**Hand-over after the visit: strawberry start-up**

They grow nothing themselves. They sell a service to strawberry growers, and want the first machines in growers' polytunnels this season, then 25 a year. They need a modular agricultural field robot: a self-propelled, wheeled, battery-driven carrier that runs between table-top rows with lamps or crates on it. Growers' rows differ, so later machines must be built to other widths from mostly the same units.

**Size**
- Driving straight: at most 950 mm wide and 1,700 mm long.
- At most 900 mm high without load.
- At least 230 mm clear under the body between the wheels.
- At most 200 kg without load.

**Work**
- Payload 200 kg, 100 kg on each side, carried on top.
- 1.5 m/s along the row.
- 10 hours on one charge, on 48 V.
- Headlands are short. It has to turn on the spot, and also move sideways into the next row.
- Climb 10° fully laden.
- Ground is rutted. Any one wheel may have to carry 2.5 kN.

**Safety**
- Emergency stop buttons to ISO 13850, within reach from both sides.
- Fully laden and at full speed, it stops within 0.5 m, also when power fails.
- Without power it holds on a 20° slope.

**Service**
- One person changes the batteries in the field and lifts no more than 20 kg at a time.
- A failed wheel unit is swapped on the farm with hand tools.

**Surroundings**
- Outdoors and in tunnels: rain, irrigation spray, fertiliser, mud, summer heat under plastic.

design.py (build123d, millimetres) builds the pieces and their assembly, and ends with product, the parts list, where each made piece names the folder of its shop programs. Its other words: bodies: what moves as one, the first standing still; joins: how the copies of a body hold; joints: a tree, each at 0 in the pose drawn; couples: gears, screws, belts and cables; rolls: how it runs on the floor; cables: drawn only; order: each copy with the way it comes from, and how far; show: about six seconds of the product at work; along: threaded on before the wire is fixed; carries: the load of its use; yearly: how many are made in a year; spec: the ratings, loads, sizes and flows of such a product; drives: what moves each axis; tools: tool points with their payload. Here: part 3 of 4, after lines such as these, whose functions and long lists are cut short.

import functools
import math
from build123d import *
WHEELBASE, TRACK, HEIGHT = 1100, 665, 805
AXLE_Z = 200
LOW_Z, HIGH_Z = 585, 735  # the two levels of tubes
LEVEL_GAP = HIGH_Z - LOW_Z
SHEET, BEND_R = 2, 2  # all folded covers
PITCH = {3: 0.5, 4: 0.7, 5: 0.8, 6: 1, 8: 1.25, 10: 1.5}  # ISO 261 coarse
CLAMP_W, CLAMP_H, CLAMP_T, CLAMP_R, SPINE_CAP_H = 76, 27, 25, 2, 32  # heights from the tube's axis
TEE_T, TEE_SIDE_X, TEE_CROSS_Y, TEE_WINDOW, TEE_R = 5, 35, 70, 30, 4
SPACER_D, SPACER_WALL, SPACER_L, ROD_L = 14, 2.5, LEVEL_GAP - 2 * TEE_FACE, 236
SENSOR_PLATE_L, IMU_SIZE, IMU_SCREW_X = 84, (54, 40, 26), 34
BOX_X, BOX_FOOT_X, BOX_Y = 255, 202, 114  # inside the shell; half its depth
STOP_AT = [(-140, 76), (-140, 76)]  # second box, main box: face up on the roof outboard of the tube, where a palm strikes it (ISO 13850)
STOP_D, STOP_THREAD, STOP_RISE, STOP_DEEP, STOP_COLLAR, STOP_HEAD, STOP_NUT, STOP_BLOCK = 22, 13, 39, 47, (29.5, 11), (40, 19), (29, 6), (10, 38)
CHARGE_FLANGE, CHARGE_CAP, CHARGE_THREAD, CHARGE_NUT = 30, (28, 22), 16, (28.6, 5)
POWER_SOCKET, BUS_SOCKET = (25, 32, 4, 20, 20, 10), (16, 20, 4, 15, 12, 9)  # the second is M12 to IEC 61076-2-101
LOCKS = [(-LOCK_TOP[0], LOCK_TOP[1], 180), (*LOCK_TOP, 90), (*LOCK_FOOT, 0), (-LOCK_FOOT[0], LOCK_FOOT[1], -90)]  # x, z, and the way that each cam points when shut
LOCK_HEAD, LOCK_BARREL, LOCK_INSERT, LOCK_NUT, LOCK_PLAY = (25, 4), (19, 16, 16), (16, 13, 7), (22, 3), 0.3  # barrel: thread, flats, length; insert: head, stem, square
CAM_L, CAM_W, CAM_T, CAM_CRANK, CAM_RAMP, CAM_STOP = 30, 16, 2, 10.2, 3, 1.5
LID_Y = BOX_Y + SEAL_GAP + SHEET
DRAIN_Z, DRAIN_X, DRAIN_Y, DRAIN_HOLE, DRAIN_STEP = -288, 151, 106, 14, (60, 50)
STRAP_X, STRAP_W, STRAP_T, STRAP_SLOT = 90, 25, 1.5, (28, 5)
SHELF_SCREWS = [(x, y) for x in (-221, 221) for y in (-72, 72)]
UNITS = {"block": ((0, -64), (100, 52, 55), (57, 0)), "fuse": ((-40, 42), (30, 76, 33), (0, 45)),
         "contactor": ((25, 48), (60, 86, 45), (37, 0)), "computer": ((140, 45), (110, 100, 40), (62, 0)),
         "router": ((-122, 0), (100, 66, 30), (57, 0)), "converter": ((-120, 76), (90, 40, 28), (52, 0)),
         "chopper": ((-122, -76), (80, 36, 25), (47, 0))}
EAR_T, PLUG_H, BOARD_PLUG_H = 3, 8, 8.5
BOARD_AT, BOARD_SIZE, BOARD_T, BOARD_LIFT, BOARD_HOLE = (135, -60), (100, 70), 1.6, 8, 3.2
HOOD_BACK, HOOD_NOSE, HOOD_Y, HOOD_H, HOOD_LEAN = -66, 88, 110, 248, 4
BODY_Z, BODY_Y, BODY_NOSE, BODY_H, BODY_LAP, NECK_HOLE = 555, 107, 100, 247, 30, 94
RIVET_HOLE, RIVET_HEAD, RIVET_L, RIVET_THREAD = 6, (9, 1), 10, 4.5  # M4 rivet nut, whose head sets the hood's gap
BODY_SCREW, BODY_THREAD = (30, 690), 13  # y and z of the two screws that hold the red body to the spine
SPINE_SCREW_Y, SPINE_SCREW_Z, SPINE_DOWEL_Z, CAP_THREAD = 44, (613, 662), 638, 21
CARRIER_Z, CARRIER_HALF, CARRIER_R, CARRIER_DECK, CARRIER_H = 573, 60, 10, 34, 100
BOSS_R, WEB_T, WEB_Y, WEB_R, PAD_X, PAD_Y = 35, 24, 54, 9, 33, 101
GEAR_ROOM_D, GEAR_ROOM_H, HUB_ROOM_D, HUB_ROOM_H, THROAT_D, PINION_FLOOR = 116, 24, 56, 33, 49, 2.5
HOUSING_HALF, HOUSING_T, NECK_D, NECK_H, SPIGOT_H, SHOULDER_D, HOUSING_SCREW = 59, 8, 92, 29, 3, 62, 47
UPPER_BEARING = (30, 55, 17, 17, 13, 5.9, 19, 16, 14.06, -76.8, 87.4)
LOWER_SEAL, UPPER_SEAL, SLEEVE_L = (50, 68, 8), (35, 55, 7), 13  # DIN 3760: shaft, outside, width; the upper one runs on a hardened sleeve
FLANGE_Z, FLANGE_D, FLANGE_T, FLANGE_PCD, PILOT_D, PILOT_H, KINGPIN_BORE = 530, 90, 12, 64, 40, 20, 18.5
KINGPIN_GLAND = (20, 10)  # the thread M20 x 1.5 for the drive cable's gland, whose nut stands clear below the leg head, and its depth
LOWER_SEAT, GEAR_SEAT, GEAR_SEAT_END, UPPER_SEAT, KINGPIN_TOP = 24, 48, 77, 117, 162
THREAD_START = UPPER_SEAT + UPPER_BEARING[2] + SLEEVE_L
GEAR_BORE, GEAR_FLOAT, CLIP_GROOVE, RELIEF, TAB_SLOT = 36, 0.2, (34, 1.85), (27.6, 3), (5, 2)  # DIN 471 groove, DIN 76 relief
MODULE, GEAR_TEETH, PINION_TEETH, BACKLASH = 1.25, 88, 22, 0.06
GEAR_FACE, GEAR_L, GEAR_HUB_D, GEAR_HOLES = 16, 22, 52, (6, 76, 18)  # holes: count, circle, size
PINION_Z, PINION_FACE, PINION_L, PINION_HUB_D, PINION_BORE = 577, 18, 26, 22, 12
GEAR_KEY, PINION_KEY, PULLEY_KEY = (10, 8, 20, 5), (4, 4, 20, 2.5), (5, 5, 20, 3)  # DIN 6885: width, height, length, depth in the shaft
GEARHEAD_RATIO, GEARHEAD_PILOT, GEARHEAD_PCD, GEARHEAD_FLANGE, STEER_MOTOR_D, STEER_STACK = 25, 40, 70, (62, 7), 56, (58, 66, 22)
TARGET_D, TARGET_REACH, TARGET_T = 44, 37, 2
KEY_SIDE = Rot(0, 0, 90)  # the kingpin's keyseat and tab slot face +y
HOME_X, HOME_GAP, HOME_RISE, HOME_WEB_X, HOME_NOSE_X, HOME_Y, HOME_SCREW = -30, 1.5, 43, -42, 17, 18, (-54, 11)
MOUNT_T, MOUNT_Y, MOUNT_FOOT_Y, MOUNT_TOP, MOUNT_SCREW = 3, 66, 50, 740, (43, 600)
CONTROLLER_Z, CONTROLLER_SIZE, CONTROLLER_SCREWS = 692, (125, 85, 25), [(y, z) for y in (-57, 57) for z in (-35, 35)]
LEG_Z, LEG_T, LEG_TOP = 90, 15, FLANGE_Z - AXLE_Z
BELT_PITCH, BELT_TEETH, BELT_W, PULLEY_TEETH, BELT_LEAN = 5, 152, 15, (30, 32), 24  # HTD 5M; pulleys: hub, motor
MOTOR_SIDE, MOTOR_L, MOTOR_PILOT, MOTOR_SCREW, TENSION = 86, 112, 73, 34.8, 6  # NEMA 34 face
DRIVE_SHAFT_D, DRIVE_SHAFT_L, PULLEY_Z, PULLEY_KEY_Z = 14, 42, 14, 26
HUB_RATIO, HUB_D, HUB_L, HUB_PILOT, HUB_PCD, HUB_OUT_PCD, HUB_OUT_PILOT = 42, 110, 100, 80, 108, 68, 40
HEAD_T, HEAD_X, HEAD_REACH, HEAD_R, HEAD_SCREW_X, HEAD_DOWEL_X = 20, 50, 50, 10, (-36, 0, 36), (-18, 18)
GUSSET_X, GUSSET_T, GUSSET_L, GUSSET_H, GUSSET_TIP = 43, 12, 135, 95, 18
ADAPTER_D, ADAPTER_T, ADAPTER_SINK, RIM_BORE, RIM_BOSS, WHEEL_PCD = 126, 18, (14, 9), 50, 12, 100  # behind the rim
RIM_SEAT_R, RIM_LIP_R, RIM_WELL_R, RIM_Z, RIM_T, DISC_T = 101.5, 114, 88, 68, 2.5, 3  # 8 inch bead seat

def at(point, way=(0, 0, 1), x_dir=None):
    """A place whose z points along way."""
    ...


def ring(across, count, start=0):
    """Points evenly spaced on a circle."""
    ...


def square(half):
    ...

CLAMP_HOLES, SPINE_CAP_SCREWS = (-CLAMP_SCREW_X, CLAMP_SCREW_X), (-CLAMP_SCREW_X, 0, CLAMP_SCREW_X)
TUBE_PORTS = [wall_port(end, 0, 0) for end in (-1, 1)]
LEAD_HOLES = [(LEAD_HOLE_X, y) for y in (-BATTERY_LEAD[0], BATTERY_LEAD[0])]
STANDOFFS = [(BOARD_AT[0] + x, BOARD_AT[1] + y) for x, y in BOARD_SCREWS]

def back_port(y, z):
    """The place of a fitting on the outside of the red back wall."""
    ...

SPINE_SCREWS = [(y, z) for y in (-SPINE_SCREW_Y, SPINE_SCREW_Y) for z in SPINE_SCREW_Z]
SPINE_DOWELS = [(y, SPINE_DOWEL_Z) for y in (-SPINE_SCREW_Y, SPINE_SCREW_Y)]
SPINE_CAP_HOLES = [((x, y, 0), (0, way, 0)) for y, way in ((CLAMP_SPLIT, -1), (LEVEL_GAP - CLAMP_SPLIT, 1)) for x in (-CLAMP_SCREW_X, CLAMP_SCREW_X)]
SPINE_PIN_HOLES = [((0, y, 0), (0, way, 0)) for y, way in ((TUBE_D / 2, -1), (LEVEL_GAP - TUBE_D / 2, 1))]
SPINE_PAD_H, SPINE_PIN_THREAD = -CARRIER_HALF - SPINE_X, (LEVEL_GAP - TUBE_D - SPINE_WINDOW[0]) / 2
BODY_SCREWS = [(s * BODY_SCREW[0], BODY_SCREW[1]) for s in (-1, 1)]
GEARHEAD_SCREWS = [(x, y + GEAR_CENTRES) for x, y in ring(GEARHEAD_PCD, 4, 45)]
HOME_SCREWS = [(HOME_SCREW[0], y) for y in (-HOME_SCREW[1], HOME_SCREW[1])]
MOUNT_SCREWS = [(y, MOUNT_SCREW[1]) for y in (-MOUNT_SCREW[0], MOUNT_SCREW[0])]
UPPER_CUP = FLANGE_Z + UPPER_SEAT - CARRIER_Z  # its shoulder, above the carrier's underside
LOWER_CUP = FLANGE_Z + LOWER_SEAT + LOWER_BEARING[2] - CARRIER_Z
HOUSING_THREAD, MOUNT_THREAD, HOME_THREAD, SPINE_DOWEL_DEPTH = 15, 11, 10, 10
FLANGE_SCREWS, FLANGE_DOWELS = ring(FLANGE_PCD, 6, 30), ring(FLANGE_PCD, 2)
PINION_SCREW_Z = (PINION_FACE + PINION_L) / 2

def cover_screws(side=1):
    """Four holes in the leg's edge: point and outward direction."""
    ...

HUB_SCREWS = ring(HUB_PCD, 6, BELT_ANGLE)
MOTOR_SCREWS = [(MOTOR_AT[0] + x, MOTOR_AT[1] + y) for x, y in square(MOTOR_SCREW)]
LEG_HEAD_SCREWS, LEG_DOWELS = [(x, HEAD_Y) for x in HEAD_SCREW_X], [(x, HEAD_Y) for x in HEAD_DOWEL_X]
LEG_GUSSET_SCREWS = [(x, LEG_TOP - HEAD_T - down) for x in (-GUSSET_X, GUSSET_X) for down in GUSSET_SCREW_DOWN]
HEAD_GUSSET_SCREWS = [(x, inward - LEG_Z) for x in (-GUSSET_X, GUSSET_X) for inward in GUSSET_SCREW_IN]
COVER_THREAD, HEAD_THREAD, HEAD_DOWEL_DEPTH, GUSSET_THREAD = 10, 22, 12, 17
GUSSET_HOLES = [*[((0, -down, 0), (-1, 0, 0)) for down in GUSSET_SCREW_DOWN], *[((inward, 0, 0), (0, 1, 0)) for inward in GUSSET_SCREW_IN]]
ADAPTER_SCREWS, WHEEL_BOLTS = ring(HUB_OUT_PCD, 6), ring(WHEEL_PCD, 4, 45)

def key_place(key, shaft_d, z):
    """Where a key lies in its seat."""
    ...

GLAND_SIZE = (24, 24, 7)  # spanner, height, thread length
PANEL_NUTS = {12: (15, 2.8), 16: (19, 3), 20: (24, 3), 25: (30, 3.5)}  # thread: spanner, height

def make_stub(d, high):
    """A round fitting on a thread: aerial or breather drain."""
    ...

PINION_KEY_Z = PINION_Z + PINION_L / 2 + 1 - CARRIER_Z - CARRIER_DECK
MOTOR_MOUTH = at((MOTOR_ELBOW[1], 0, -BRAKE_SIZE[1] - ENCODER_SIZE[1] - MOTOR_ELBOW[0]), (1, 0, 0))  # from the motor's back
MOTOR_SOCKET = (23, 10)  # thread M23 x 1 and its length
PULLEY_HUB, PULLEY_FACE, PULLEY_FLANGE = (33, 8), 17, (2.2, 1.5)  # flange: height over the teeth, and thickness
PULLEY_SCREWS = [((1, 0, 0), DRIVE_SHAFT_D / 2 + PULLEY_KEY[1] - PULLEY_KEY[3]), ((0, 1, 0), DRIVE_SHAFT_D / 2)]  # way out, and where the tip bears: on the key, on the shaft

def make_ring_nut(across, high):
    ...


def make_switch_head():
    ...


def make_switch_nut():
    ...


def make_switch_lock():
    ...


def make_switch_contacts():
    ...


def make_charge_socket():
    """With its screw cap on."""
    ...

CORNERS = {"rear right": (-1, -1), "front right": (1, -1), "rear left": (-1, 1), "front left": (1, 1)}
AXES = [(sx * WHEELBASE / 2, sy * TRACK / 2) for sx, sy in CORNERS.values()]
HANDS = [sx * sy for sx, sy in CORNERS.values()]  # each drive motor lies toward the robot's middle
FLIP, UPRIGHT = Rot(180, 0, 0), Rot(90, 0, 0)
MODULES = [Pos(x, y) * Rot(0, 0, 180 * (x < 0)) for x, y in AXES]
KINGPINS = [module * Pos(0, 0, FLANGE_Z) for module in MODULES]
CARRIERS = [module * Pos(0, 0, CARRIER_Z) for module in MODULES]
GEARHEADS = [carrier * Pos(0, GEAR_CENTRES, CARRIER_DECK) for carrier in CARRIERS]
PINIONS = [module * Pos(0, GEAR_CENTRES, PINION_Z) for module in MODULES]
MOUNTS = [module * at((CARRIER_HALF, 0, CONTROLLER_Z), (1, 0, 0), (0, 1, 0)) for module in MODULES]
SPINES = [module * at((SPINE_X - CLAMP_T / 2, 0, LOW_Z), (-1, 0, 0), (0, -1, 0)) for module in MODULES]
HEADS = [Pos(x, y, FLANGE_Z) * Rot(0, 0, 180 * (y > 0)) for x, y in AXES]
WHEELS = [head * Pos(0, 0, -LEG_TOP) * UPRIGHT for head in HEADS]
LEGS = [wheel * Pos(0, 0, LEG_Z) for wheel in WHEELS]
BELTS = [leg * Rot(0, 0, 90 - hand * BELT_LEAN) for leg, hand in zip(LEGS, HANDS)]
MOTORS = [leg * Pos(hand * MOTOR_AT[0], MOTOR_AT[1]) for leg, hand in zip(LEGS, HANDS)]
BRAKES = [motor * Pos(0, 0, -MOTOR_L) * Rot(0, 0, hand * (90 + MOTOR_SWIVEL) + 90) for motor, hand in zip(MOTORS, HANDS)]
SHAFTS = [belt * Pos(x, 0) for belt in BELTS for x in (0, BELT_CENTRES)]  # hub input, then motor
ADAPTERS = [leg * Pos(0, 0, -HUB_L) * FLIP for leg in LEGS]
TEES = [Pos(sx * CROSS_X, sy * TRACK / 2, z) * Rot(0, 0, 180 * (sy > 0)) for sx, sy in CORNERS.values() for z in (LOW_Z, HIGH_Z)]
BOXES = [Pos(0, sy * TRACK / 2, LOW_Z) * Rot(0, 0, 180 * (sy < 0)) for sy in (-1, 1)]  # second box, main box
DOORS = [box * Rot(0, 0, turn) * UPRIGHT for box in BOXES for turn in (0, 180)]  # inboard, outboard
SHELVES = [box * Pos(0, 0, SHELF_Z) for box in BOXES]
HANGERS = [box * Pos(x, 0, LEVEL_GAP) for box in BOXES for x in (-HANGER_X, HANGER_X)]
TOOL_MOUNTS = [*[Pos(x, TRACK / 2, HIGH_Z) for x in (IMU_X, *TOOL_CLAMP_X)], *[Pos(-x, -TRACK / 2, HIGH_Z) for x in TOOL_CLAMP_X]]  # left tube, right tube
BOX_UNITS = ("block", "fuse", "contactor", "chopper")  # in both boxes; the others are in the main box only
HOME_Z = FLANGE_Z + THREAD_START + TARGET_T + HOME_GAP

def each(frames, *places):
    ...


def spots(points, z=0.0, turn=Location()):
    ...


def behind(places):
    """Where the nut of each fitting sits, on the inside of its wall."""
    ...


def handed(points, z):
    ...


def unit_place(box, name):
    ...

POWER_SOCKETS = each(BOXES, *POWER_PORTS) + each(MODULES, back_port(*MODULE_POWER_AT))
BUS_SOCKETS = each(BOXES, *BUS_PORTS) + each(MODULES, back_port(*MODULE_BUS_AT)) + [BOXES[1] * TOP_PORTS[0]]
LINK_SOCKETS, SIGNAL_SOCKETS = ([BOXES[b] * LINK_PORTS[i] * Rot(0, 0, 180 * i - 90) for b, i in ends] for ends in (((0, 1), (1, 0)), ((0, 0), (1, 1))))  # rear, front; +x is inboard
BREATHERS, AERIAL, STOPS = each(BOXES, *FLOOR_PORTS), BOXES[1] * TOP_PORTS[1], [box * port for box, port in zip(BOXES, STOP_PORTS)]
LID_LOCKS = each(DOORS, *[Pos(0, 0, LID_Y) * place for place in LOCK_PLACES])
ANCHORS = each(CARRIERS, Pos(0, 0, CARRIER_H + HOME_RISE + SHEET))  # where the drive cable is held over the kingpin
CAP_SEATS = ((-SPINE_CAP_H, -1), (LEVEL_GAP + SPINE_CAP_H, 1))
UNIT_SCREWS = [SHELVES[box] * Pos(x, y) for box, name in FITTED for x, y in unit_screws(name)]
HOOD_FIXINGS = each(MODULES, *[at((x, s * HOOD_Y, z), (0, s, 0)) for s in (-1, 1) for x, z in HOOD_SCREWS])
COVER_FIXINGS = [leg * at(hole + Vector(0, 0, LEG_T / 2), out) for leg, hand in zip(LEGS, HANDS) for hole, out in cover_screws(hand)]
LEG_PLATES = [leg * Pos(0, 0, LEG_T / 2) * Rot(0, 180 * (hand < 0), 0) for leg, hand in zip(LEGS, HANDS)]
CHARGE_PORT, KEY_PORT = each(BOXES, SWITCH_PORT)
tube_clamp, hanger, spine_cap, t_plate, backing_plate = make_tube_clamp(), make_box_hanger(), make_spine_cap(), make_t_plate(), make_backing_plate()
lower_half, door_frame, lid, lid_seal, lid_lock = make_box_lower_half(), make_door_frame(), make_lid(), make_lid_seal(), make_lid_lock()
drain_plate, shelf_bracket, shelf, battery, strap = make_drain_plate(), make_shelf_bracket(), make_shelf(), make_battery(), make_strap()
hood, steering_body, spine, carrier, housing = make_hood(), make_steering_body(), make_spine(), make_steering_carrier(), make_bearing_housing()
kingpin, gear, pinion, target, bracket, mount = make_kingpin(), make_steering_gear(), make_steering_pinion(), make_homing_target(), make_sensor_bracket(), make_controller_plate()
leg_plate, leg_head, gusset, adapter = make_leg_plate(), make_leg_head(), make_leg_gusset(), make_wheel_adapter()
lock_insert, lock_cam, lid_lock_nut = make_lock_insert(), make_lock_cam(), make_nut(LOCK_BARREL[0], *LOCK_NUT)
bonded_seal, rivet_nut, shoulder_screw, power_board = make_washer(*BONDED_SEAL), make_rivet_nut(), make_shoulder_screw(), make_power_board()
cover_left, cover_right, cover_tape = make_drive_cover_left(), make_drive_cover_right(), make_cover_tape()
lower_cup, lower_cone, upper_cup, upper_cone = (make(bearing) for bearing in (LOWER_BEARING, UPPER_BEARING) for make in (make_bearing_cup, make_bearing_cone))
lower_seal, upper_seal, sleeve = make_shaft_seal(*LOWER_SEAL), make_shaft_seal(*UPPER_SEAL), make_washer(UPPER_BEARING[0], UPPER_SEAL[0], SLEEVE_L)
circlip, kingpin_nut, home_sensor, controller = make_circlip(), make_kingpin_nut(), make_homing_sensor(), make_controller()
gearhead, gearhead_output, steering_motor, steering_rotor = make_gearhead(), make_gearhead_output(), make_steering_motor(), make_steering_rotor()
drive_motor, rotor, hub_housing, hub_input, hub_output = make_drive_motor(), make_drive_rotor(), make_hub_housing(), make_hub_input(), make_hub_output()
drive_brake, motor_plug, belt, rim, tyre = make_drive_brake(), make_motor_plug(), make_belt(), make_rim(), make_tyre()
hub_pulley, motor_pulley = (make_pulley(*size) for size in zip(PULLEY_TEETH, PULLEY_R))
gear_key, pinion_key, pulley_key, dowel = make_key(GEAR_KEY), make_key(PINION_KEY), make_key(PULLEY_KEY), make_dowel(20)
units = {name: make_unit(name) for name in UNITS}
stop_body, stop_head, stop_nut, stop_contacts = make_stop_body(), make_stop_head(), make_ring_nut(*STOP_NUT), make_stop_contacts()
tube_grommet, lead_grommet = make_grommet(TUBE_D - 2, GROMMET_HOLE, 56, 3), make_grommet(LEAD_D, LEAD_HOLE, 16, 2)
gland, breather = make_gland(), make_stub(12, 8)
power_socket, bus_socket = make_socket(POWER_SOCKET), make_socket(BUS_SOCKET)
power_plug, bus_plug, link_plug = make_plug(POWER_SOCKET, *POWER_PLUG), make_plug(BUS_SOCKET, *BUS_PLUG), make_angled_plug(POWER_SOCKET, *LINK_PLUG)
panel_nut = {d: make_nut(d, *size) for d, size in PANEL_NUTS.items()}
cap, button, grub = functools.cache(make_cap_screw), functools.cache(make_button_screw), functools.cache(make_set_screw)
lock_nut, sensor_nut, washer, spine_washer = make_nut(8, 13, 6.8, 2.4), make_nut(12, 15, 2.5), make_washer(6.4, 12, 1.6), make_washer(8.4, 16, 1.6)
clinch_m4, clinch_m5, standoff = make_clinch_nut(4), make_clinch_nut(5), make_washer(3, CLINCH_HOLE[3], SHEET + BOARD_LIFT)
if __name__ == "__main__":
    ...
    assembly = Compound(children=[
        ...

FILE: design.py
        *[place * lid for place in each(DOORS, Pos(0, 0, LID_Y))],  # Lid
        *[place * lid_seal for place in each(DOORS, Pos(0, 0, LID_Y - SHEET))],  # Lid seal
        *[place * lid_lock for place in LID_LOCKS],  # Lid lock
        *[place * lock_insert for place in LID_LOCKS],  # Lid lock insert
        *[place * lid_lock_nut for place in behind(LID_LOCKS)],  # Lid lock nut
        *[place * lock_cam for place in LID_LOCKS],  # Lid lock cam
        *[place * drain_plate for place in each(BOXES, Pos(0, 0, DRAIN_Z))],  # Drain plate
        *[place * battery for place in each(BOXES, Pos(0, 0, DRAIN_Z))],  # Battery
        *[place * strap for place in each(BOXES, *spots(ring(2 * STRAP_X, 2), DRAIN_Z))],  # Battery strap
        *[place * shelf_bracket for place in each(SHELVES, *[Rot(0, 0, turn) * Pos(BOX_X, 0, -SHEET) for turn in (180, 0)])],  # Shelf bracket
        *[place * clinch_m5 for place in each(SHELVES, *spots(SHELF_SCREWS, -2 * SHEET, FLIP))],  # Bracket nut
        *[place * shelf for place in SHELVES],  # Shelf
        *[place * button(5, 10) for place in each(SHELVES, *spots(SHELF_SCREWS))],  # Shelf screw, thread lock
        *[place * clinch_m4 for place in behind(UNIT_SCREWS)],  # Shelf nut
        *[place * button(4, 8) for place in each(UNIT_SCREWS, Pos(0, 0, EAR_T))],  # Unit screw
        *[unit_place(box, "block") * units["block"] for box in (0, 1)],  # Distribution block
        *[unit_place(box, "fuse") * units["fuse"] for box in (0, 1)],  # Fuse holder
        unit_place(1, "router") * units["router"],  # Router-1
        *[unit_place(box, "contactor") * units["contactor"] for box in (0, 1)],  # Contactor
        *[unit_place(box, "chopper") * units["chopper"] for box in (0, 1)],  # Brake chopper
        unit_place(1, "computer") * units["computer"],  # Computer-1
        unit_place(1, "converter") * units["converter"],  # Converter-1
        *[place * standoff for place in each(SHELVES, *spots(STANDOFFS, -SHEET))],  # Board standoff
        *[place * power_board for place in each(SHELVES, Pos(*BOARD_AT, BOARD_LIFT))],  # Power board
        *[place * button(3, 6) for place in each(SHELVES, *spots(STANDOFFS, BOARD_LIFT + BOARD_T))],  # Board screw
        *[place * stop_body for place in STOPS],  # Emergency stop body
        *[place * stop_head for place in STOPS],  # Emergency stop button
        *[place * stop_nut for place in STOPS],  # Emergency stop nut
        *[place * stop_contacts for place in STOPS],  # Emergency stop contacts
        KEY_PORT * make_switch_head(),  # Main switch head-1
        KEY_PORT * make_switch_lock(),  # Main switch key-1
        KEY_PORT * make_switch_nut(),  # Main switch nut-1
        KEY_PORT * make_switch_contacts(),  # Main switch contacts-1
        CHARGE_PORT * make_charge_socket(),  # Charge socket-1
        CHARGE_PORT * make_ring_nut(*CHARGE_NUT),  # Charge socket nut-1
        *[place * tube_grommet for place in each(BOXES, *TUBE_PORTS)],  # Tube grommet
        *[place * lead_grommet for place in each(SHELVES, *spots(LEAD_HOLES))],  # Lead grommet
        *[place * power_socket for place in POWER_SOCKETS],  # Power socket
        *[place * power_plug for place in POWER_SOCKETS],  # Power plug
        *[place * power_socket for place in LINK_SOCKETS],  # Link socket
        *[place * link_plug for place in LINK_SOCKETS],  # Link plug
        *[place * power_socket for place in SIGNAL_SOCKETS],  # Signal socket
        *[place * link_plug for place in SIGNAL_SOCKETS],  # Signal plug
        *[place * panel_nut[25] for place in behind(POWER_SOCKETS + LINK_SOCKETS + SIGNAL_SOCKETS)],  # Socket nut
        *[place * bus_socket for place in BUS_SOCKETS],  # Bus socket
        *[place * bus_plug for place in BUS_SOCKETS],  # Bus plug
        *[place * panel_nut[16] for place in behind([*BUS_SOCKETS, AERIAL])],  # Fitting nut
        *[place * breather for place in BREATHERS],  # Breather drain
        AERIAL * make_stub(16, 26),  # Aerial-1
        *[place * panel_nut[12] for place in behind(BREATHERS)],  # Breather nut

        *[place * hood for place in each(MODULES, Pos(0, 0, HEIGHT))],  # Hood
        *[place * button(4, 12) for place in HOOD_FIXINGS],  # Hood screw
        *[place * rivet_nut for place in each(HOOD_FIXINGS, Pos(0, 0, BODY_Y - HOOD_Y))],  # Hood nut
        *[place * steering_body for place in each(MODULES, Pos(0, 0, BODY_Z))],  # Steering body
        *[place * cap(5, 12) for place in behind(each(MODULES, *[back_port(y, z) for y, z in BODY_SCREWS]))],  # Body screw, thread lock
        *[place * spine for place in SPINES],  # Spine
        *[place * spine_cap for place in each(SPINES, Rot(0, 0, 180), Pos(0, LEVEL_GAP))],  # Spine cap
        *[place * cap(8, 50) for place in each(SPINES, *[at((x, y, 0), (0, way, 0)) for y, way in CAP_SEATS for x in CLAMP_HOLES])],  # Spine cap screw, thread lock
        *[place * cap(8, 65) for place in each(SPINES, *[at((0, y, 0), (0, way, 0)) for y, way in CAP_SEATS])],  # Tube pin screw, thread lock
        *[place * spine_washer for place in each(MODULES, *[back_port(y, z) * Pos(0, 0, CLAMP_T) for y, z in SPINE_SCREWS])],  # Spine washer
        *[place * cap(8, 50) for place in each(MODULES, *[back_port(y, z) * Pos(0, 0, CLAMP_T + 1.6) for y, z in SPINE_SCREWS])],  # Spine screw, thread lock
        *[place * dowel for place in each(MODULES, *[back_port(y, z) * Pos(0, 0, -SPINE_PAD_H - SPINE_DOWEL_DEPTH) for y, z in SPINE_DOWELS])],  # Spine dowel
        *[place * carrier for place in CARRIERS],  # Steering carrier
        *[place * housing for place in CARRIERS],  # Bearing housing
        *[place * cap(6, 20) for place in each(CARRIERS, *spots(square(HOUSING_SCREW), -HOUSING_T, FLIP))],  # Housing screw, thread lock
        *[place * lower_cup for place in each(CARRIERS, Pos(0, 0, LOWER_CUP) * FLIP)],  # Lower bearing cup
        *[place * lower_cone for place in each(CARRIERS, Pos(0, 0, LOWER_CUP) * FLIP)],  # Lower bearing cone
        *[place * upper_cup for place in each(CARRIERS, Pos(0, 0, UPPER_CUP))],  # Upper bearing cup
        *[place * upper_cone for place in each(CARRIERS, Pos(0, 0, UPPER_CUP))],  # Upper bearing cone
        *[place * lower_seal for place in each(CARRIERS, Pos(0, 0, -NECK_H))],  # Kingpin seal
        *[place * upper_seal for place in each(CARRIERS, Pos(0, 0, CARRIER_H) * FLIP)],  # Upper seal
        *[place * sleeve for place in each(KINGPINS, Pos(0, 0, THREAD_START - SLEEVE_L))],  # Seal sleeve
        *[place * kingpin for place in KINGPINS],  # Kingpin
        *[place * gland for place in each(KINGPINS, Pos(0, 0, -PILOT_H) * FLIP)],  # Drive cable gland
        *[place * gland for place in ANCHORS],  # Anchor gland
        *[place * panel_nut[20] for place in behind(ANCHORS)],  # Anchor gland nut
        *[place * gear_key for place in each(KINGPINS, KEY_SIDE * key_place(GEAR_KEY, GEAR_BORE, GEAR_SEAT + GEAR_L / 2))],  # Gear key
        *[place * gear for place in each(KINGPINS, KEY_SIDE * Pos(0, 0, GEAR_SEAT))],  # Steering gear
        *[place * circlip for place in each(KINGPINS, Pos(0, 0, GEAR_SEAT + GEAR_L + GEAR_FLOAT))],  # Gear circlip
        *[place * target for place in each(KINGPINS, KEY_SIDE * Pos(0, 0, THREAD_START))],  # Homing target
        *[place * kingpin_nut for place in each(KINGPINS, Pos(0, 0, THREAD_START + TARGET_T))],  # Kingpin nut
        *[place * gearhead for place in GEARHEADS],  # Steering gearhead
        *[place * gearhead_output for place in GEARHEADS],  # Gearhead output
        *[place * steering_motor for place in each(GEARHEADS, Pos(0, 0, STEER_STACK[0]))],  # Steering motor
        *[place * steering_rotor for place in each(GEARHEADS, Pos(0, 0, STEER_STACK[0]))],  # Steering motor rotor
        *[place * cap(5, 16) for place in each(CARRIERS, *spots(GEARHEAD_SCREWS, CARRIER_DECK + GEARHEAD_FLANGE[1]))],  # Gearhead screw, thread lock
        *[place * pinion_key for place in each(GEARHEADS, key_place(PINION_KEY, PINION_BORE, PINION_KEY_Z))],  # Pinion key
        *[place * pinion for place in PINIONS],  # Steering pinion
        *[place * grub(4, 5) for place in each(PINIONS, at((0, PINION_BORE / 2 + 5, PINION_SCREW_Z), (0, 1, 0)))],  # Pinion set screw, thread lock
        *[place * bracket for place in each(CARRIERS, Pos(0, 0, CARRIER_H))],  # Sensor bracket
        *[place * button(4, 10) for place in each(CARRIERS, *spots(HOME_SCREWS, CARRIER_H + SHEET))],  # Sensor bracket screw, thread lock
        *[place * home_sensor for place in each(MODULES, Pos(HOME_X, 0, HOME_Z))],  # Homing sensor
        *[place * sensor_nut for place in each(CARRIERS, *[Pos(HOME_X, 0, CARRIER_H + HOME_RISE) * nut for nut in (FLIP, Pos(0, 0, SHEET))])],  # Homing sensor nut
        *[place * mount for place in MOUNTS],  # Controller plate
        *[place * cap(5, 12) for place in each(MOUNTS, *spots([(y, z - CONTROLLER_Z) for y, z in MOUNT_SCREWS], MOUNT_T))],  # Controller plate screw, thread lock
        *[place * clinch_m4 for place in each(MOUNTS, *spots(CONTROLLER_SCREWS, 0, FLIP))],  # Controller nut
        *[place * controller for place in each(MOUNTS, Pos(0, 0, MOUNT_T))],  # Motor controller
        *[place * button(4, 10) for place in each(MOUNTS, *spots(CONTROLLER_SCREWS, MOUNT_T + EAR_T))],  # Controller screw

        *[place * leg_head for place in HEADS],  # Leg head
        *[place * cap(8, 30) for place in each(HEADS, *spots(FLANGE_SCREWS, -HEAD_T, FLIP))],  # Flange screw
        *[place * dowel for place in each(KINGPINS, *spots(FLANGE_DOWELS[:1], FLANGE_T - 21))],  # Flange dowel
        *[place * leg_plate for place in LEG_PLATES],  # Leg plate
        *[place * cap(8, 35) for place in handed(LEG_HEAD_SCREWS, LEG_T)],  # Leg screw, thread lock
        *[place * dowel for place in handed(LEG_DOWELS, -HEAD_DOWEL_DEPTH)],  # Leg dowel
        *[place * gusset for place in each(HEADS, *[at((x, -LEG_Z, -HEAD_T), (1, 0, 0), (0, 1, 0)) for x in (-GUSSET_X, GUSSET_X)])],  # Leg gusset
        *[place * cap(6, 30) for place in handed(LEG_GUSSET_SCREWS, LEG_T)],  # Gusset side screw, thread lock
        *[place * cap(6, 30) for place in each(HEADS, *spots(HEAD_GUSSET_SCREWS))],  # Gusset top screw
        *[place * hub_housing for place in BELTS],  # Hub gearbox housing
        *[place * hub_input for place in BELTS],  # Hub gearbox input
        *[place * hub_output for place in LEGS],  # Hub gearbox output
        *[place * cap(8, 30) for place in handed(HUB_SCREWS, LEG_T)],  # Hub screw, thread lock
        *[place * drive_motor for place in MOTORS],  # Drive motor
        *[place * drive_brake for place in BRAKES],  # Drive motor brake
        *[place * motor_plug for place in each(BRAKES, MOTOR_MOUTH)],  # Motor plug
        *[place * rotor for place in SHAFTS[1::2]],  # Drive motor rotor
        *[place * washer for place in handed(MOTOR_SCREWS, LEG_T)],  # Motor washer
        *[place * cap(6, 30) for place in handed(MOTOR_SCREWS, LEG_T + 1.6)],  # Motor screw
        *[place * pulley_key for place in each(SHAFTS, key_place(PULLEY_KEY, DRIVE_SHAFT_D, PULLEY_KEY_Z))],  # Pulley key
        *[place * hub_pulley for place in each(SHAFTS[::2], Pos(0, 0, PULLEY_Z))],  # Hub pulley
        *[place * motor_pulley for place in each(SHAFTS[1::2], Pos(0, 0, PULLEY_Z))],  # Motor pulley
        *[place * grub(5, 6) for place in each(SHAFTS, *[at((0, 0, PULLEY_Z + PULLEY_HUB[1] / 2), out) * Pos(0, 0, tip + 6) for out, tip in PULLEY_SCREWS])],  # Pulley set screw, thread lock
        *[place * belt for place in each(BELTS, Pos(0, 0, PULLEY_Z + PULLEY_HUB[1] + PULLEY_FLANGE[1] + (PULLEY_FACE - BELT_W) / 2))],  # Timing belt
        *[leg * cover_left for leg, hand in zip(LEGS, HANDS) if hand > 0],  # Drive cover left
        *[leg * cover_right for leg, hand in zip(LEGS, HANDS) if hand < 0],  # Drive cover right
        *[place * cover_tape for place in LEG_PLATES],  # Cover seal
        *[place * shoulder_screw for place in COVER_FIXINGS],  # Cover screw
        *[place * adapter for place in ADAPTERS],  # Wheel adapter
        *[place * cap(8, 25) for place in each(ADAPTERS, *spots(ADAPTER_SCREWS, ADAPTER_T - ADAPTER_SINK[1]))],  # Adapter screw, thread lock
        *[place * rim for place in WHEELS],  # Rim
        *[Pos(x, y, AXLE_Z) * UPRIGHT * tyre for x, y in AXES],  # Tyre
        *[place * cap(10, 20) for place in each(ADAPTERS, *spots(WHEEL_BOLTS, ADAPTER_T + DISC_T))],  # Wheel bolt, thread lock
    ])


# ---- The product's lists
def names(piece, k=0, count=1, first=0):
    """The k-th set of count copies of a piece."""
    return [f"{piece}-{first + k * count + i + 1}" for i in range(count)]


def one(piece, k=0):
    return f"{piece}-{k + 1}"


def point(place, *offset):
    return tuple(round(v, 3) for v in (place * Pos(*offset or (0, 0, 0))).position)


def way(place, *direction):
    return tuple(round(v, 4) for v in (place * Pos(*direction)).position - place.position)


def made(name, material, finish, **more):
    return {name: {"folder": name.lower().replace(" ", "_").replace("-", "_"), "material": material, "finish": finish, **more}}


def bought(name, what, material, finish, grams, **more):
    return {name: {"bought": what, "material": material, "finish": finish, "grams": grams, **more}}


def standard(what, *pieces):
    return {piece: {"bought": what, "finish": "stainless steel"} for piece in pieces}


def thread(d, start, end, male=False, pitch=None):
    return {"male": male, "d": d, "pitch": pitch or PITCH[d], "from": tuple(start), "to": tuple(end)}


def threads(d, holes, depth):
    """Tapped holes, each given by its mouth and the way out of it."""
    return [thread(d, mouth, Vector(mouth) - Vector(out) * depth) for mouth, out in holes]


def facing(points, z, out=1):
    return [((x, y, z), (0, 0, out)) for x, y in points]


def fitting(d, length, pitch=1.5):
    return [thread(d, (0, 0, 0), (0, 0, -length), True, pitch)]


def nut_thread(d, high, pitch=1.5):
    return [thread(d, (0, 0, 0), (0, 0, high), False, pitch)]


def panel_lock_nut(name, d, grams):
    across, high = PANEL_NUTS[d]
    return bought(name, f"hex lock nut M{d}x1.5, {across} across flats, {high} high", "brass", "nickel", grams, threads=nut_thread(d, high))


def socket_threads(socket):
    d, _, high, tail, mate, depth = socket
    return [*fitting(d, tail), thread(mate, (0, 0, high), (0, 0, high - depth), False, 1)]


def plug_thread(socket):
    _, _, high, _, mate, depth = socket
    return [thread(mate, (0, 0, high), (0, 0, high - depth + 1), True, 1)]


def ring_thread(nut):
    return [thread(STOP_D, (0, 0, -SHEET - nut[1]), (0, 0, -SHEET), False, 1.5)]


BAR, FOLDED, STEEL = "aluminium 6061-T6", "aluminium 5052-H32", "alloy steel 42CrMo4"
SILVER, WHITE, RED = "aluminium", "white paint", "#c4251b paint"
STEER_UNIT = "brushless gear motor 48 V 134 W 0.43 N m 3000 rpm, planetary gearbox 25:1, Hall sensors and 1024-pulse encoder with battery-free multi-turn counter, IP65"
DRIVE_UNIT = "brushless motor 86 frame 48 V 500 W 1.6 N m 3000 rpm, spring-applied brake 2 N m 24 V, Hall sensors and 1024-pulse encoder, M23 socket, IP65"
HUB_UNIT = "planetary gearbox 42:1, two stages, 110 frame, flange output on taper roller bearings rated for 2.5 kN radial load, sealed"
WHEEL_UNIT = "pneumatic wheel 16x6.50-8, lugged tyre on a steel rim, four holes on 100, 280 kg"
LOWER_UNIT, UPPER_UNIT = "taper roller bearing 32008, 40 x 68 x 19", "taper roller bearing 32006, 30 x 55 x 17"
GLAND_UNIT = "brass cable gland M20 x 1.5, cable 7 to 13 mm, IP68"
LOCK_UNIT = "quarter-turn cam lock 19 x 16, square 7, ramped cam 30, grip 8, stop at 90 degrees, IP65"
HUB_PULLEY_UNIT, MOTOR_PULLEY_UNIT = (f"timing pulley HTD 5M, {count} teeth, 15 mm belt, bore 14, keyway, two flanges" for count in PULLEY_TEETH)
PULLEY_THREADS = [thread(5, Vector(out) * PULLEY_HUB[0] / 2 + Vector(0, 0, PULLEY_HUB[1] / 2), Vector(out) * tip + Vector(0, 0, PULLEY_HUB[1] / 2)) for out, tip in PULLEY_SCREWS]
TIE_UNIT = "cable tie 4.8 x 200, black nylon, 220 N"
SWITCH_UNIT = "panel key switch 22 mm, 2 positions, maintained, 1 NO"
CHARGE_UNIT = "panel socket 22 mm, 2 female contacts, 60 V 30 A, IP67, with screw cap"
STOP_UNIT = "emergency stop button 22 mm, 40 mm head, twist release, 2 NC"
PIECES = {
    **made("Side tube", BAR, SILVER), **made("Cross tube", BAR, SILVER), **made("Rod spacer", BAR, SILVER), **made("Tube clamp", BAR, SILVER),
    **made("Clamp half", BAR, SILVER), **made("Box hanger", BAR, SILVER), **made("Spine cap", BAR, SILVER), **made("T-plate", BAR, SILVER), **made("Backing plate", BAR, SILVER),
    **made("Sensor plate", BAR, SILVER, threads=threads(4, facing(ring(2 * IMU_SCREW_X, 2), TEE_T), TEE_T)),

    **made("Box upper half", FOLDED, WHITE), **made("Second box upper half", FOLDED, WHITE),
    **made("Box lower half", FOLDED, WHITE), **made("Door frame", FOLDED, WHITE), **made("Lid", FOLDED, WHITE),
    **made("Drain plate", FOLDED, WHITE), **made("Shelf bracket", FOLDED, WHITE), **made("Shelf", FOLDED, SILVER),
    **made("Lid seal", "foam", "black rubber"), **made("Power board", "FR4", "green"),
    **made("Hood", FOLDED, WHITE), **made("Steering body", FOLDED, RED), **made("Sensor bracket", FOLDED, SILVER), **made("Controller plate", FOLDED, SILVER),
    **made("Spine", BAR, SILVER, threads=[*threads(8, SPINE_CAP_HOLES, CAP_THREAD), *threads(8, SPINE_PIN_HOLES, SPINE_PIN_THREAD),
                                          *threads(5, facing([(y, z - LOW_Z) for y, z in BODY_SCREWS], -CLAMP_T / 2, -1), BODY_THREAD)]),
    **made("Steering carrier", BAR, SILVER, threads=[
        *threads(6, facing(square(HOUSING_SCREW), 0, -1), HOUSING_THREAD), *threads(5, facing(GEARHEAD_SCREWS, CARRIER_DECK), CARRIER_DECK - GEAR_ROOM_H),
        *threads(4, facing(HOME_SCREWS, CARRIER_H), HOME_THREAD), *threads(8, [((-CARRIER_HALF, y, z - CARRIER_Z), (-1, 0, 0)) for y, z in SPINE_SCREWS], WEB_T),
        *threads(5, [((CARRIER_HALF, y, z - CARRIER_Z), (1, 0, 0)) for y, z in MOUNT_SCREWS], MOUNT_THREAD)]),
    **made("Bearing housing", BAR, SILVER),
    **made("Kingpin", STEEL, "zinc steel", threads=[thread(UPPER_BEARING[0], (0, 0, KINGPIN_TOP), (0, 0, THREAD_START), True, 1.5), *threads(8, facing(FLANGE_SCREWS, 0, -1), FLANGE_T),
                                                          thread(KINGPIN_GLAND[0], (0, 0, -PILOT_H), (0, 0, KINGPIN_GLAND[1] - PILOT_H), pitch=1.5)]),
    **made("Steering gear", STEEL, "blackened steel"),
    **made("Steering pinion", STEEL, "blackened steel", threads=[thread(4, (0, PINION_HUB_D / 2, PINION_SCREW_Z), (0, PINION_BORE / 2, PINION_SCREW_Z))]),
    **made("Homing target", "mild steel S235", "zinc steel"),
    **made("Leg plate", BAR, SILVER, threads=threads(4, cover_screws(), COVER_THREAD)),
    **made("Leg head", BAR, SILVER, threads=threads(8, [((x, -LEG_Z, -HEAD_T / 2), (0, -1, 0)) for x in HEAD_SCREW_X], HEAD_THREAD)),
    **made("Leg gusset", BAR, SILVER, threads=threads(6, GUSSET_HOLES, GUSSET_THREAD)),
    **made("Wheel adapter", BAR, SILVER, threads=threads(10, facing(WHEEL_BOLTS, ADAPTER_T), ADAPTER_T)),
    **made("Drive cover left", "ASA", "white plastic"), **made("Drive cover right", "ASA", "white plastic"),
    **standard("ISO4762 M8x75", "T-joint screw"), **standard("ISO4762 M8x100", "Hanger screw"), **standard("ISO4762 M8x70", "Sensor clamp screw"), **standard("ISO4762 M8x65", "Tool clamp screw", "Tube pin screw, thread lock"),
    **standard("ISO4762 M8x50", "Spine cap screw, thread lock", "Spine screw, thread lock"), **standard("ISO7089 M8", "Spine washer"),
    **standard("ISO4762 M8x30", "Flange screw", "Hub screw, thread lock"), **standard("ISO4762 M8x35", "Leg screw, thread lock"),
    **standard("ISO4762 M8x25", "Adapter screw, thread lock"), **standard("ISO4762 M10x20", "Wheel bolt, thread lock"), **standard("ISO4762 M6x20", "Housing screw, thread lock"),
    **standard("ISO4762 M6x30", "Gusset side screw, thread lock", "Motor screw", "Gusset top screw"), **standard("ISO7089 M6", "Motor washer"),
    **standard("ISO4762 M5x16", "Gearhead screw, thread lock"), **standard("ISO4762 M5x12", "Controller plate screw, thread lock", "Body screw, thread lock"), **standard("ISO7380 M5x10", "Shelf screw, thread lock"),
    **standard("ISO7380 M4x8", "Inertial unit screw", "Unit screw"), **standard("ISO7380 M4x10", "Sensor bracket screw, thread lock", "Controller screw"), **standard("ISO7380 M4x12", "Hood screw"),
    **standard("ISO7380 M3x6", "Board screw"), **standard("ISO4026 M4x5", "Pinion set screw, thread lock"), **standard("ISO4026 M5x6", "Pulley set screw, thread lock"),
    **standard("ISO7040 M8", "T-joint nut", "Tie rod nut", "Hanger nut", "Tool clamp nut"), **standard(f"ROD M8x{ROD_L}", "Tie rod"),
    **standard("CLINCH M4", "Shelf nut", "Controller nut"), **standard("CLINCH M5", "Bracket nut"),
    **standard(f"STANDOFF M3x{SHEET + BOARD_LIFT}", "Board standoff"), **standard("ISO2338 6x20", "Spine dowel", "Flange dowel", "Leg dowel"),
    **bought("Hood nut", "blind rivet nut M4, flat head, sheet 0.5-3, steel", "steel", "zinc steel", 1.4, threads=[thread(4, (0, 0, RIVET_THREAD - RIVET_L), (0, 0, -RIVET_L))]),
    **bought("Cover screw", "shoulder screw 5 x 6, M4, stainless", "stainless steel", "stainless steel", 3.4, threads=[thread(4, (0, 0, -2), (0, 0, -8), True)]),
    **bought("Hanger seal", "bonded seal M8, 8.7 x 14 x 1, nitrile", "steel", "zinc steel", 0.6),
    **bought("Link cable tie", TIE_UNIT, "PA6", "black plastic", 1.4, flexible=True), **bought("Signal cable tie", TIE_UNIT, "PA6", "black plastic", 1.4, flexible=True),
    **bought("Lower bearing cup", LOWER_UNIT, "bearing steel 100Cr6", "ground steel", 89), **bought("Lower bearing cone", LOWER_UNIT, "bearing steel 100Cr6", "ground steel", 181),
    **bought("Upper bearing cup", UPPER_UNIT, "bearing steel 100Cr6", "ground steel", 56), **bought("Upper bearing cone", UPPER_UNIT, "bearing steel 100Cr6", "ground steel", 114),
    **bought("Kingpin seal", "rotary shaft seal 50 x 68 x 8, type A, nbr", "rubber", "black rubber", 24), **bought("Upper seal", "rotary shaft seal 35 x 55 x 7, type A, nbr", "rubber", "black rubber", 20),
    **bought("Seal sleeve", "inner ring IR 30 x 35 x 13, hardened and ground", "bearing steel 100Cr6", "ground steel", 25),
    **bought("Kingpin nut", "self-locking bearing nut GUK M30x1.5", "steel", "zinc steel", 55, threads=nut_thread(UPPER_BEARING[0], 10.5)),
    **bought("Gear circlip", "shaft circlip DIN 471 36 x 1.75, groove 34 x 1.85", "spring steel", "blackened steel", 5, flexible=True),
    **bought("Gear key", "parallel key DIN6885 A 10 x 8 x 20, steel C45", "steel C45", "bright steel", 11),
    **bought("Pinion key", "parallel key DIN6885 A 4 x 4 x 20, steel C45", "steel C45", "bright steel", 2.4),
    **bought("Pulley key", "parallel key DIN6885 A 5 x 5 x 20, steel C45", "steel C45", "bright steel", 3.7),
    **bought("Steering gearhead", STEER_UNIT, "steel", "bright steel", 650), **bought("Gearhead output", STEER_UNIT, "steel", "bright steel", 220),
    **bought("Steering motor", STEER_UNIT, "aluminium", "black paint", 660), **bought("Steering motor rotor", STEER_UNIT, "steel", "bright steel", 230),
    **bought("Homing sensor", "inductive proximity sensor M12x1, 10 to 30 V, PNP, range 2 mm", "brass", "nickel", 25, threads=[thread(12, (0, 0, 0), (0, 0, 42), True, 1)]),
    **bought("Homing sensor nut", "hex lock nut M12x1, 15 across flats, 2.5 high", "brass", "nickel", 2, threads=nut_thread(12, 2.5, 1)),
    **bought("Motor controller", "two-channel brushless motor controller 60 V, 2 x 40 A peak, CANopen, encoder and Hall inputs, 12 V sensor supply, 24 V brake output, safe torque off, potted IP65", "aluminium", "dark grey paint", 400),
    **bought("Drive motor", DRIVE_UNIT, "aluminium", "black paint", 2400, threads=threads(6, facing(square(MOTOR_SCREW), 0), 15)),
    **bought("Drive motor rotor", DRIVE_UNIT, "steel", "bright steel", 950),
    **bought("Drive motor brake", DRIVE_UNIT, "steel", "black paint", 680, threads=[thread(MOTOR_SOCKET[0], point(MOTOR_MOUTH), point(MOTOR_MOUTH, 0, 0, MOTOR_SOCKET[1]), True, 1)]),
    **bought("Motor plug", "hybrid cable plug M23, keyed, 3 power contacts 30 A and 12 signal contacts, IP67", "zinc", "nickel", 90, threads=[thread(MOTOR_SOCKET[0], (0, 0, 1), (0, 0, MOTOR_SOCKET[1]), False, 1)]),
    **bought("Hub gearbox housing", HUB_UNIT, "steel", "dark grey paint", 2900, threads=threads(8, facing(ring(HUB_PCD, 6), 0), 17)),
    **bought("Hub gearbox input", HUB_UNIT, "steel", "bright steel", 150),
    **bought("Hub gearbox output", HUB_UNIT, "steel", "bright steel", 2200, threads=threads(8, facing(ADAPTER_SCREWS, -HUB_L, -1), 19)),
    **bought("Motor pulley", MOTOR_PULLEY_UNIT, "aluminium 6061", SILVER, 108, threads=PULLEY_THREADS),
    **bought("Hub pulley", HUB_PULLEY_UNIT, "aluminium 6061", SILVER, 95, threads=PULLEY_THREADS),
    **bought("Timing belt", "timing belt HTD 5M, 5 mm pitch, 15 wide, endless, 760 long, 152 teeth", "rubber", "black rubber", 39, flexible=True),
    **bought("Rim", WHEEL_UNIT, "steel", "#a8161a paint", 2300), **bought("Tyre", WHEEL_UNIT, "rubber", "black rubber", 3400),
    **bought("Battery", "lithium-ion battery 48 V 40 Ah, 100 A peak, in a steel case, with protection circuit (BMS) and thermistor", "stainless steel", "stainless steel", 16000),
    **bought("Battery strap", "webbing strap 25 mm with cam buckle", "fabric", "black fabric", 60, flexible=True),
    **bought("Lid lock", LOCK_UNIT, "zinc", "chrome", 20, threads=fitting(LOCK_BARREL[0], LOCK_BARREL[2] - CAM_STOP, 1)), **bought("Lid lock insert", LOCK_UNIT, "zinc", "chrome", 17),
    **bought("Lid lock nut", LOCK_UNIT, "steel", "zinc steel", 3, threads=nut_thread(LOCK_BARREL[0], LOCK_NUT[1], 1)), **bought("Lid lock cam", LOCK_UNIT, "steel", "zinc steel", 13),
    **bought("Distribution block", "four-pole distribution terminal block 125 A, with branch fuses", "PA6", "grey plastic", 320),
    **bought("Fuse holder", "bolt-down fuse 58 V 100 A in a covered holder", "PA6", "black plastic", 90),
    **bought("Brake chopper", "shunt regulator 57 V with its 4 ohm braking resistor, 800 W for 2 s", "aluminium", SILVER, 160),
    **bought("Router", "wireless router with Ethernet switch 12 V 5 W", "aluminium", "dark grey paint", 280),
    **bought("Contactor", "DC contactor 48 V 125 A, coil 12 V 8 W, with auxiliary contact", "bakelite", "black plastic", 400),
    **bought("Computer", "fanless computer 12 V 25 W with CAN and Ethernet", "aluminium", "black paint", 750),
    **bought("Converter", "DC-DC converter 48 V to 12 V 60 W, potted", "aluminium", SILVER, 200),
    **bought("Inertial unit", "inertial measurement unit, USB, IP67", "aluminium", WHITE, 70),
    **bought("Aerial", "stub antenna 2.4 and 5 GHz on an M16 mount", "ASA", "black plastic", 18, threads=fitting(16, 6)),
    **bought("Emergency stop body", STOP_UNIT, "PA6", "black plastic", 14, threads=fitting(STOP_D, STOP_THREAD)),
    **bought("Emergency stop button", STOP_UNIT, "PA6", "red plastic", 14), **bought("Emergency stop contacts", STOP_UNIT, "PA6", "grey plastic", 28),
    **bought("Emergency stop nut", STOP_UNIT, "PA6", "grey plastic", 4, threads=ring_thread(STOP_NUT)),
    **bought("Main switch head", SWITCH_UNIT, "PA6", "black plastic", 12, threads=[thread(STOP_D, (0, 0, -SHEET), (0, 0, -16), True, 1.5)]), **bought("Main switch key", SWITCH_UNIT, "zinc", "chrome", 24),
    **bought("Main switch nut", SWITCH_UNIT, "PA6", "grey plastic", 2.5, threads=ring_thread(CHARGE_NUT)), **bought("Main switch contacts", SWITCH_UNIT, "PA6", "grey plastic", 20),
    **bought("Charge socket", CHARGE_UNIT, "PA6", "black plastic", 25, threads=fitting(STOP_D, CHARGE_THREAD)),
    **bought("Charge socket nut", CHARGE_UNIT, "PA6", "grey plastic", 2.5, threads=ring_thread(CHARGE_NUT)),
    **bought("Tube grommet", "rubber grommet, bore 38, hole 48, panel 2", "rubber EPDM", "light grey rubber", 10),
    **bought("Cover seal", "self-adhesive closed-cell EPDM foam tape 10 x 5", "foam", "black rubber", 8),
    **bought("Lead grommet", "rubber grommet for a 12 mm hole, 12 x 8, 2 mm panel", "rubber", "black rubber", 1, flexible=True),
    **bought("Drive cable gland", GLAND_UNIT, "brass", "nickel", 42, threads=fitting(20, GLAND_SIZE[2])), **bought("Anchor gland", GLAND_UNIT, "brass", "nickel", 42, threads=fitting(20, GLAND_SIZE[2])),
    **bought("Power socket", "circular panel socket M25, key A, 2 poles, 60 V 80 A, IP67", "PA6", "black plastic", 28, threads=socket_threads(POWER_SOCKET)),
    **bought("Power plug", "circular cable plug, key A, 2 poles, straight, 60 V 80 A, IP67", "PA6", "grey plastic", 45, threads=plug_thread(POWER_SOCKET)),
    **bought("Link socket", "circular panel socket M25, key B, 2 poles, 60 V 80 A, IP67", "PA6", "black plastic", 28, threads=socket_threads(POWER_SOCKET)),
    **bought("Link plug", "circular cable plug, key B, 2 shrouded poles, angled, 60 V 80 A, IP67", "PA6", "grey plastic", 55, threads=plug_thread(POWER_SOCKET)),
    **bought("Signal socket", "circular panel socket M25, keyed, 8 poles, 60 V 5 A, IP67", "PA6", "black plastic", 22, threads=socket_threads(POWER_SOCKET)),
    **bought("Signal plug", "circular cable plug, keyed, 8 poles, angled, 60 V 5 A, IP67", "PA6", "grey plastic", 45, threads=plug_thread(POWER_SOCKET)),
    **bought("Bus socket", "panel socket M12, A-coded, 5 poles, with wire tails, 60 V 4 A, IP67", "brass", "nickel", 16, threads=socket_threads(BUS_SOCKET)),
    **bought("Bus plug", "moulded cable plug M12, A-coded, 5 poles, straight, 60 V 4 A, IP67", "PA6", "black plastic", 20, threads=plug_thread(BUS_SOCKET)),
    **bought("Breather drain", "breather drain plug M12 x 1.5, IP66", "stainless steel", "stainless steel", 12, threads=fitting(12, 6)),
    **panel_lock_nut("Breather nut", 12, 2), **panel_lock_nut("Fitting nut", 16, 2.5), **panel_lock_nut("Anchor gland nut", 20, 4), **panel_lock_nut("Socket nut", 25, 7),
}

TOOL_CLAMPS = names("Clamp half", 0, 2 * len(TOOL_MOUNTS))
HANGER_CAPS = names("Clamp half", 0, len(HANGERS), len(TOOL_CLAMPS))
UPPER_HALVES = ["Second box upper half-1", "Box upper half-1"]
COVERS = ["Drive cover left-1", "Drive cover right-1", "Drive cover right-2", "Drive cover left-2"]
BODIES, JOINS, JOINTS, COUPLES, DRIVES = {"frame": ["Side tube-1"]}, [], [], [], []
LEG_PARTS = {"Kingpin": 1, "Drive cable gland": 1, "Lower bearing cone": 1, "Upper bearing cone": 1, "Seal sleeve": 1, "Gear key": 1, "Steering gear": 1, "Gear circlip": 1, "Homing target": 1, "Kingpin nut": 1,
             "Leg head": 1, "Flange screw": 6, "Flange dowel": 1, "Leg plate": 1, "Leg screw, thread lock": 3, "Leg dowel": 2, "Leg gusset": 2, "Gusset side screw, thread lock": 4, "Gusset top screw": 4,
             "Hub gearbox housing": 1, "Hub screw, thread lock": 6, "Drive motor": 1, "Drive motor brake": 1, "Motor plug": 1, "Motor washer": 4, "Motor screw": 4, "Timing belt": 1, "Cover seal": 1, "Cover screw": 4}
WHEEL_PARTS = {"Hub gearbox output": 1, "Wheel adapter": 1, "Adapter screw, thread lock": 6, "Rim": 1, "Tyre": 1, "Wheel bolt, thread lock": 4}
for k, corner in enumerate(CORNERS):
    leg, wheel, steer, roll = f"{corner} leg", f"{corner} wheel", f"{corner} steering", f"{corner} drive"
    BODIES[leg] = [COVERS[k], *[copy for piece, count in LEG_PARTS.items() for copy in names(piece, k, count)]]
    BODIES[wheel] = [copy for piece, count in WHEEL_PARTS.items() for copy in names(piece, k, count)]
    BODIES[f"{corner} pinion"] = [one(piece, k) for piece in ("Gearhead output", "Pinion key", "Steering pinion", "Pinion set screw, thread lock")]
    BODIES[f"{corner} steering rotor"] = [one("Steering motor rotor", k)]
    JOINTS += [{"name": steer, "type": "hinge", "on": "frame", "moves": leg, "at": point(KINGPINS[k]), "axis": (0, 0, 1), "range": (-180, 180)},  # the controller's limits
               {"name": roll, "type": "hinge", "on": leg, "moves": wheel, "at": point(WHEELS[k]), "axis": (0, 1, 0)},
               *[{"name": shaft, "type": "hinge", "on": "frame", "moves": shaft, "at": point(PINIONS[k]), "axis": (0, 0, 1)} for shaft in (f"{corner} pinion", f"{corner} steering rotor")]]
    for i, (shaft, piece, wheel_) in enumerate((("hub input", "Hub gearbox input", "Hub pulley"), ("rotor", "Drive motor rotor", "Motor pulley")), 2 * k):
        BODIES[f"{corner} {shaft}"] = [one(piece, k), one("Pulley key", i), one(wheel_, k), *names("Pulley set screw, thread lock", i, 2)]
        JOINTS.append({"name": f"{corner} {shaft}", "type": "hinge", "on": leg, "moves": f"{corner} {shaft}", "at": point(SHAFTS[i]), "axis": (0, 1, 0)})
    COUPLES += [{"follows": f"{corner} pinion", "drive": steer, "ratio": -GEAR_TEETH / PINION_TEETH, "between": [one("Steering pinion", k), one("Steering gear", k)]},
                {"follows": f"{corner} steering rotor", "drive": f"{corner} pinion", "ratio": GEARHEAD_RATIO, "between": [one("Steering motor rotor", k), one("Gearhead output", k)], "unit": True},
                {"follows": f"{corner} hub input", "drive": roll, "ratio": HUB_RATIO, "between": [one("Hub gearbox input", k), one("Hub gearbox output", k)], "unit": True},
                {"follows": f"{corner} rotor", "drive": f"{corner} hub input", "ratio": PULLEY_TEETH[0] / PULLEY_TEETH[1], "between": [one("Motor pulley", k), one("Hub pulley", k)], "belt": one("Timing belt", k)}]
    # Turning a tyre on the spot takes 24 N m at an even load, and 105 N m under the 2.5 kN that a module is designed for.
    DRIVES += [{"joint": steer, "by": [one("Steering motor", k), one("Steering motor rotor", k)], "rated": 39, "peak": 110, "speed": 180},
               {"joint": roll, "by": [one("Drive motor", k), one("Drive motor rotor", k)], "rated": 58, "peak": 169, "speed": 457, "brake": True}]
    JOINS += [[one(a, k), one(b, k), "press"] for a, b in (("Lower bearing cup", "Bearing housing"), ("Kingpin seal", "Bearing housing"), ("Upper bearing cup", "Steering carrier"),
                                                           ("Upper seal", "Steering carrier"), ("Seal sleeve", "Kingpin"),
                                                           ("Lower bearing cone", "Kingpin"), ("Upper bearing cone", "Kingpin"), ("Flange dowel", "Kingpin"))]
    JOINS += [[copy, one(host, k), "press"] for piece, count, host in (("Spine dowel", 2, "Steering carrier"), ("Leg dowel", 2, "Leg head"),
                                                                       ("Controller nut", 4, "Controller plate")) for copy in names(piece, k, count)]
    JOINS += [[copy, one("Steering body", k), "crimp"] for copy in names("Hood nut", k, 4)]  # set with a rivet-nut tool
    JOINS += [[one("Cover seal", k), one("Leg plate", k), "glue"], [one("Backing plate", k), UPPER_HALVES[k // 2], "glue"]]  # the backing plate is only bedded in sealant, and its screws hold it
    JOINS += [[one("Lid seal", k), one("Lid", k), "glue"], [one("Tube grommet", k), UPPER_HALVES[k // 2], "snap"], [one("Lead grommet", k), one("Shelf", k // 2), "snap"]]
    for level in (0, 1):
        side, cross = one("Side tube", k // 2 * 2 + level), one("Cross tube", k % 2 * 2 + level)
        JOINS += [[collar, held, "clamp"] for collar, held in zip([*names("Tube clamp", 2 * k + level, 3), one("Spine", k)], (side, side, cross, side))]
    JOINS += [[one("Box hanger", k), one("Side tube", k // 2 * 2 + 1), "clamp"], [one("Gear circlip", k), one("Kingpin", k), "snap"]]
for i, place in enumerate(LID_LOCKS):
    lock = f"lid lock {i + 1}"
    BODIES[lock] = [one("Lid lock insert", i), one("Lid lock cam", i)]
    JOINTS.append({"name": lock, "type": "hinge", "on": "frame", "moves": lock, "at": point(place), "axis": way(place, 0, 0, 1), "range": (0, 90),
                   "holds_by": [one("Lid lock cam", i), one("Door frame", i // len(LOCKS))]})
BODIES["key"] = ["Main switch key-1"]
JOINTS.append({"name": "main switch", "type": "hinge", "on": "frame", "moves": "key", "at": point(KEY_PORT), "axis": way(KEY_PORT, 0, 0, 1), "range": (-90, 0)})
JOINS += [[half, "Side tube-4" if TOOL_MOUNTS[i // 2].position.Y > 0 else "Side tube-2", "clamp"] for i, half in enumerate(TOOL_CLAMPS)]
JOINS += [[copy, tube_, "tie"] for piece, tube_ in (("Link cable tie", "Cross tube-1"), ("Signal cable tie", "Cross tube-3")) for copy in names(piece, 0, 2)]
SHELF_NUTS = [names("Shelf nut", 0, 2 * len(BOX_UNITS)), names("Shelf nut", 0, 2 * len(UNITS), 2 * len(BOX_UNITS))]
for b in (0, 1):
    upper, lower = UPPER_HALVES[b], one("Box lower half", b)  # TIG welded: shell and door frames all round, brackets and drain plate in stitches
    JOINS += [[upper, lower, "weld"], [one("Drain plate", b), lower, "weld"], *[[copy, upper, "weld"] for copy in names("Shelf bracket", b, 2)]]
    JOINS += [[copy, half, "weld"] for copy in names("Door frame", b, 2) for half in (upper, lower)]
    JOINS += [[nut, one("Shelf bracket", 2 * b + i // 2), "press"] for i, nut in enumerate(names("Bracket nut", b, 4))]
    JOINS += [[copy, one("Shelf", b), "press"] for copy in SHELF_NUTS[b] + names("Board standoff", b, 4)]
    JOINS += [[strap_, one(held, b), "tie"] for strap_ in names("Battery strap", b, 2) for held in ("Battery", "Drain plate")]


# ---- Order of assembly
def put(copies, place=Location(), direction=(0, 0, 1), travel=40, **more):
    """A step in which copies come from a direction of place."""
    return {"put": [copies] if isinstance(copies, str) else copies, "from": way(place, *direction), "travel": travel, **more}


def route(copies, place, *moves):
    return {"put": [copies] if isinstance(copies, str) else copies, "path": [way(place, *move) for move in moves]}


def group(name, *steps):
    return {"group": name, "steps": list(steps)}


def screw_in(copy, nut, place):
    """A fitting from outside, then its nut from inside."""
    return [put(copy, place, travel=30), put(nut, place, (0, 0, -1), 12)]


OUT, IN = (0, 0, 1), (0, 0, -1)


def side_unit_steps(b):
    box, door = BOXES[b], (0, 2 * BOX_Y + 20, 0)  # all that is inside comes through an open side
    steps = [{"put": [one("Box lower half", b)]}, put(one("Drain plate", b), travel=200),
             group(f"upper half {b}", {"put": [UPPER_HALVES[b]]}, put(names("Shelf bracket", b, 2), box, (0, 1, 0), 220)), put(f"@upper half {b}", travel=100),
             *[put(one("Door frame", i), DOORS[i]) for i in (2 * b, 2 * b + 1)], put(names("Bracket nut", b, 4), box, IN, 10)]
    ends = [(2 * b, (80, 0, 0)), (2 * b + 1, (-80, 0, 0))]
    for i, inward in ends:
        link = "Link" if (b + i) % 2 else "Signal"
        steps += [put(one("Tube grommet", i), box * TUBE_PORTS[i % 2], travel=20), put(one("Breather drain", i), BREATHERS[i]), route(one("Breather nut", i), box, (0, 0, 120), door)]
        for socket_, nut in ((one("Power socket", i), one("Socket nut", i)), (one("Bus socket", i), one("Fitting nut", i)), (one(f"{link} socket", b), one("Socket nut", 8 + 2 * (link == "Signal") + b))):
            steps += [put(socket_, box * TUBE_PORTS[i % 2]), route(nut, box, inward, door)]
    for fitting_, nut in [("Bus socket-9", "Fitting nut-9"), ("Aerial-1", "Fitting nut-10")] * b:
        steps += [put(fitting_), route(nut, box, (0, 0, -40), door)]
    steps += [put(one("Side tube", 2 * b), box, (1, 0, 0), 800), put(names("Box hanger", b, 2)), put(one("Side tube", 2 * b + 1)), put(HANGER_CAPS[2 * b:2 * b + 2]),
              put(names("Hanger screw", b, 4), travel=110)]
    for i, inward in ends:
        steps += [route(copies, box, (0, 0, -30), inward, door) for copies in (one("Backing plate", i), names("Hanger seal", i, 2), names("Hanger nut", i, 2))]
    return [*steps, put([one("Emergency stop body", b), one("Emergency stop button", b)]),
            *[route(one(f"Emergency stop {part}", b), box, (0, 0, -40), (0, math.copysign(door[1], STOP_AT[b][1]), 0)) for part in ("nut", "contacts")]]


def tee_steps(k):
    steps = []
    for i, bolts_from in ((2 * k, IN), (2 * k + 1, OUT)):
        (under, over), tee = names("T-plate", i, 2), TEES[i]
        steps += [put(names("Tube clamp", i, 3)[HANDS[k] < 0], MODULES[k], (1, 0, 0), 70), put(under, tee, IN, 10), put(over, tee, OUT, 10),
                  put(names("T-joint screw", i, 4), tee, bolts_from, 80), put(names("T-joint nut", i, 4), tee, (0, 0, -bolts_from[2]), 15)]
    nuts = names("Tie rod nut", k, 4)
    return [*steps, put(names("Rod spacer", k, 2), TEES[2 * k], (0, 1, 0), 18), put(names("Tie rod", k, 2), travel=240), put(nuts[:2], direction=IN, travel=20), put(nuts[2:], travel=20)]
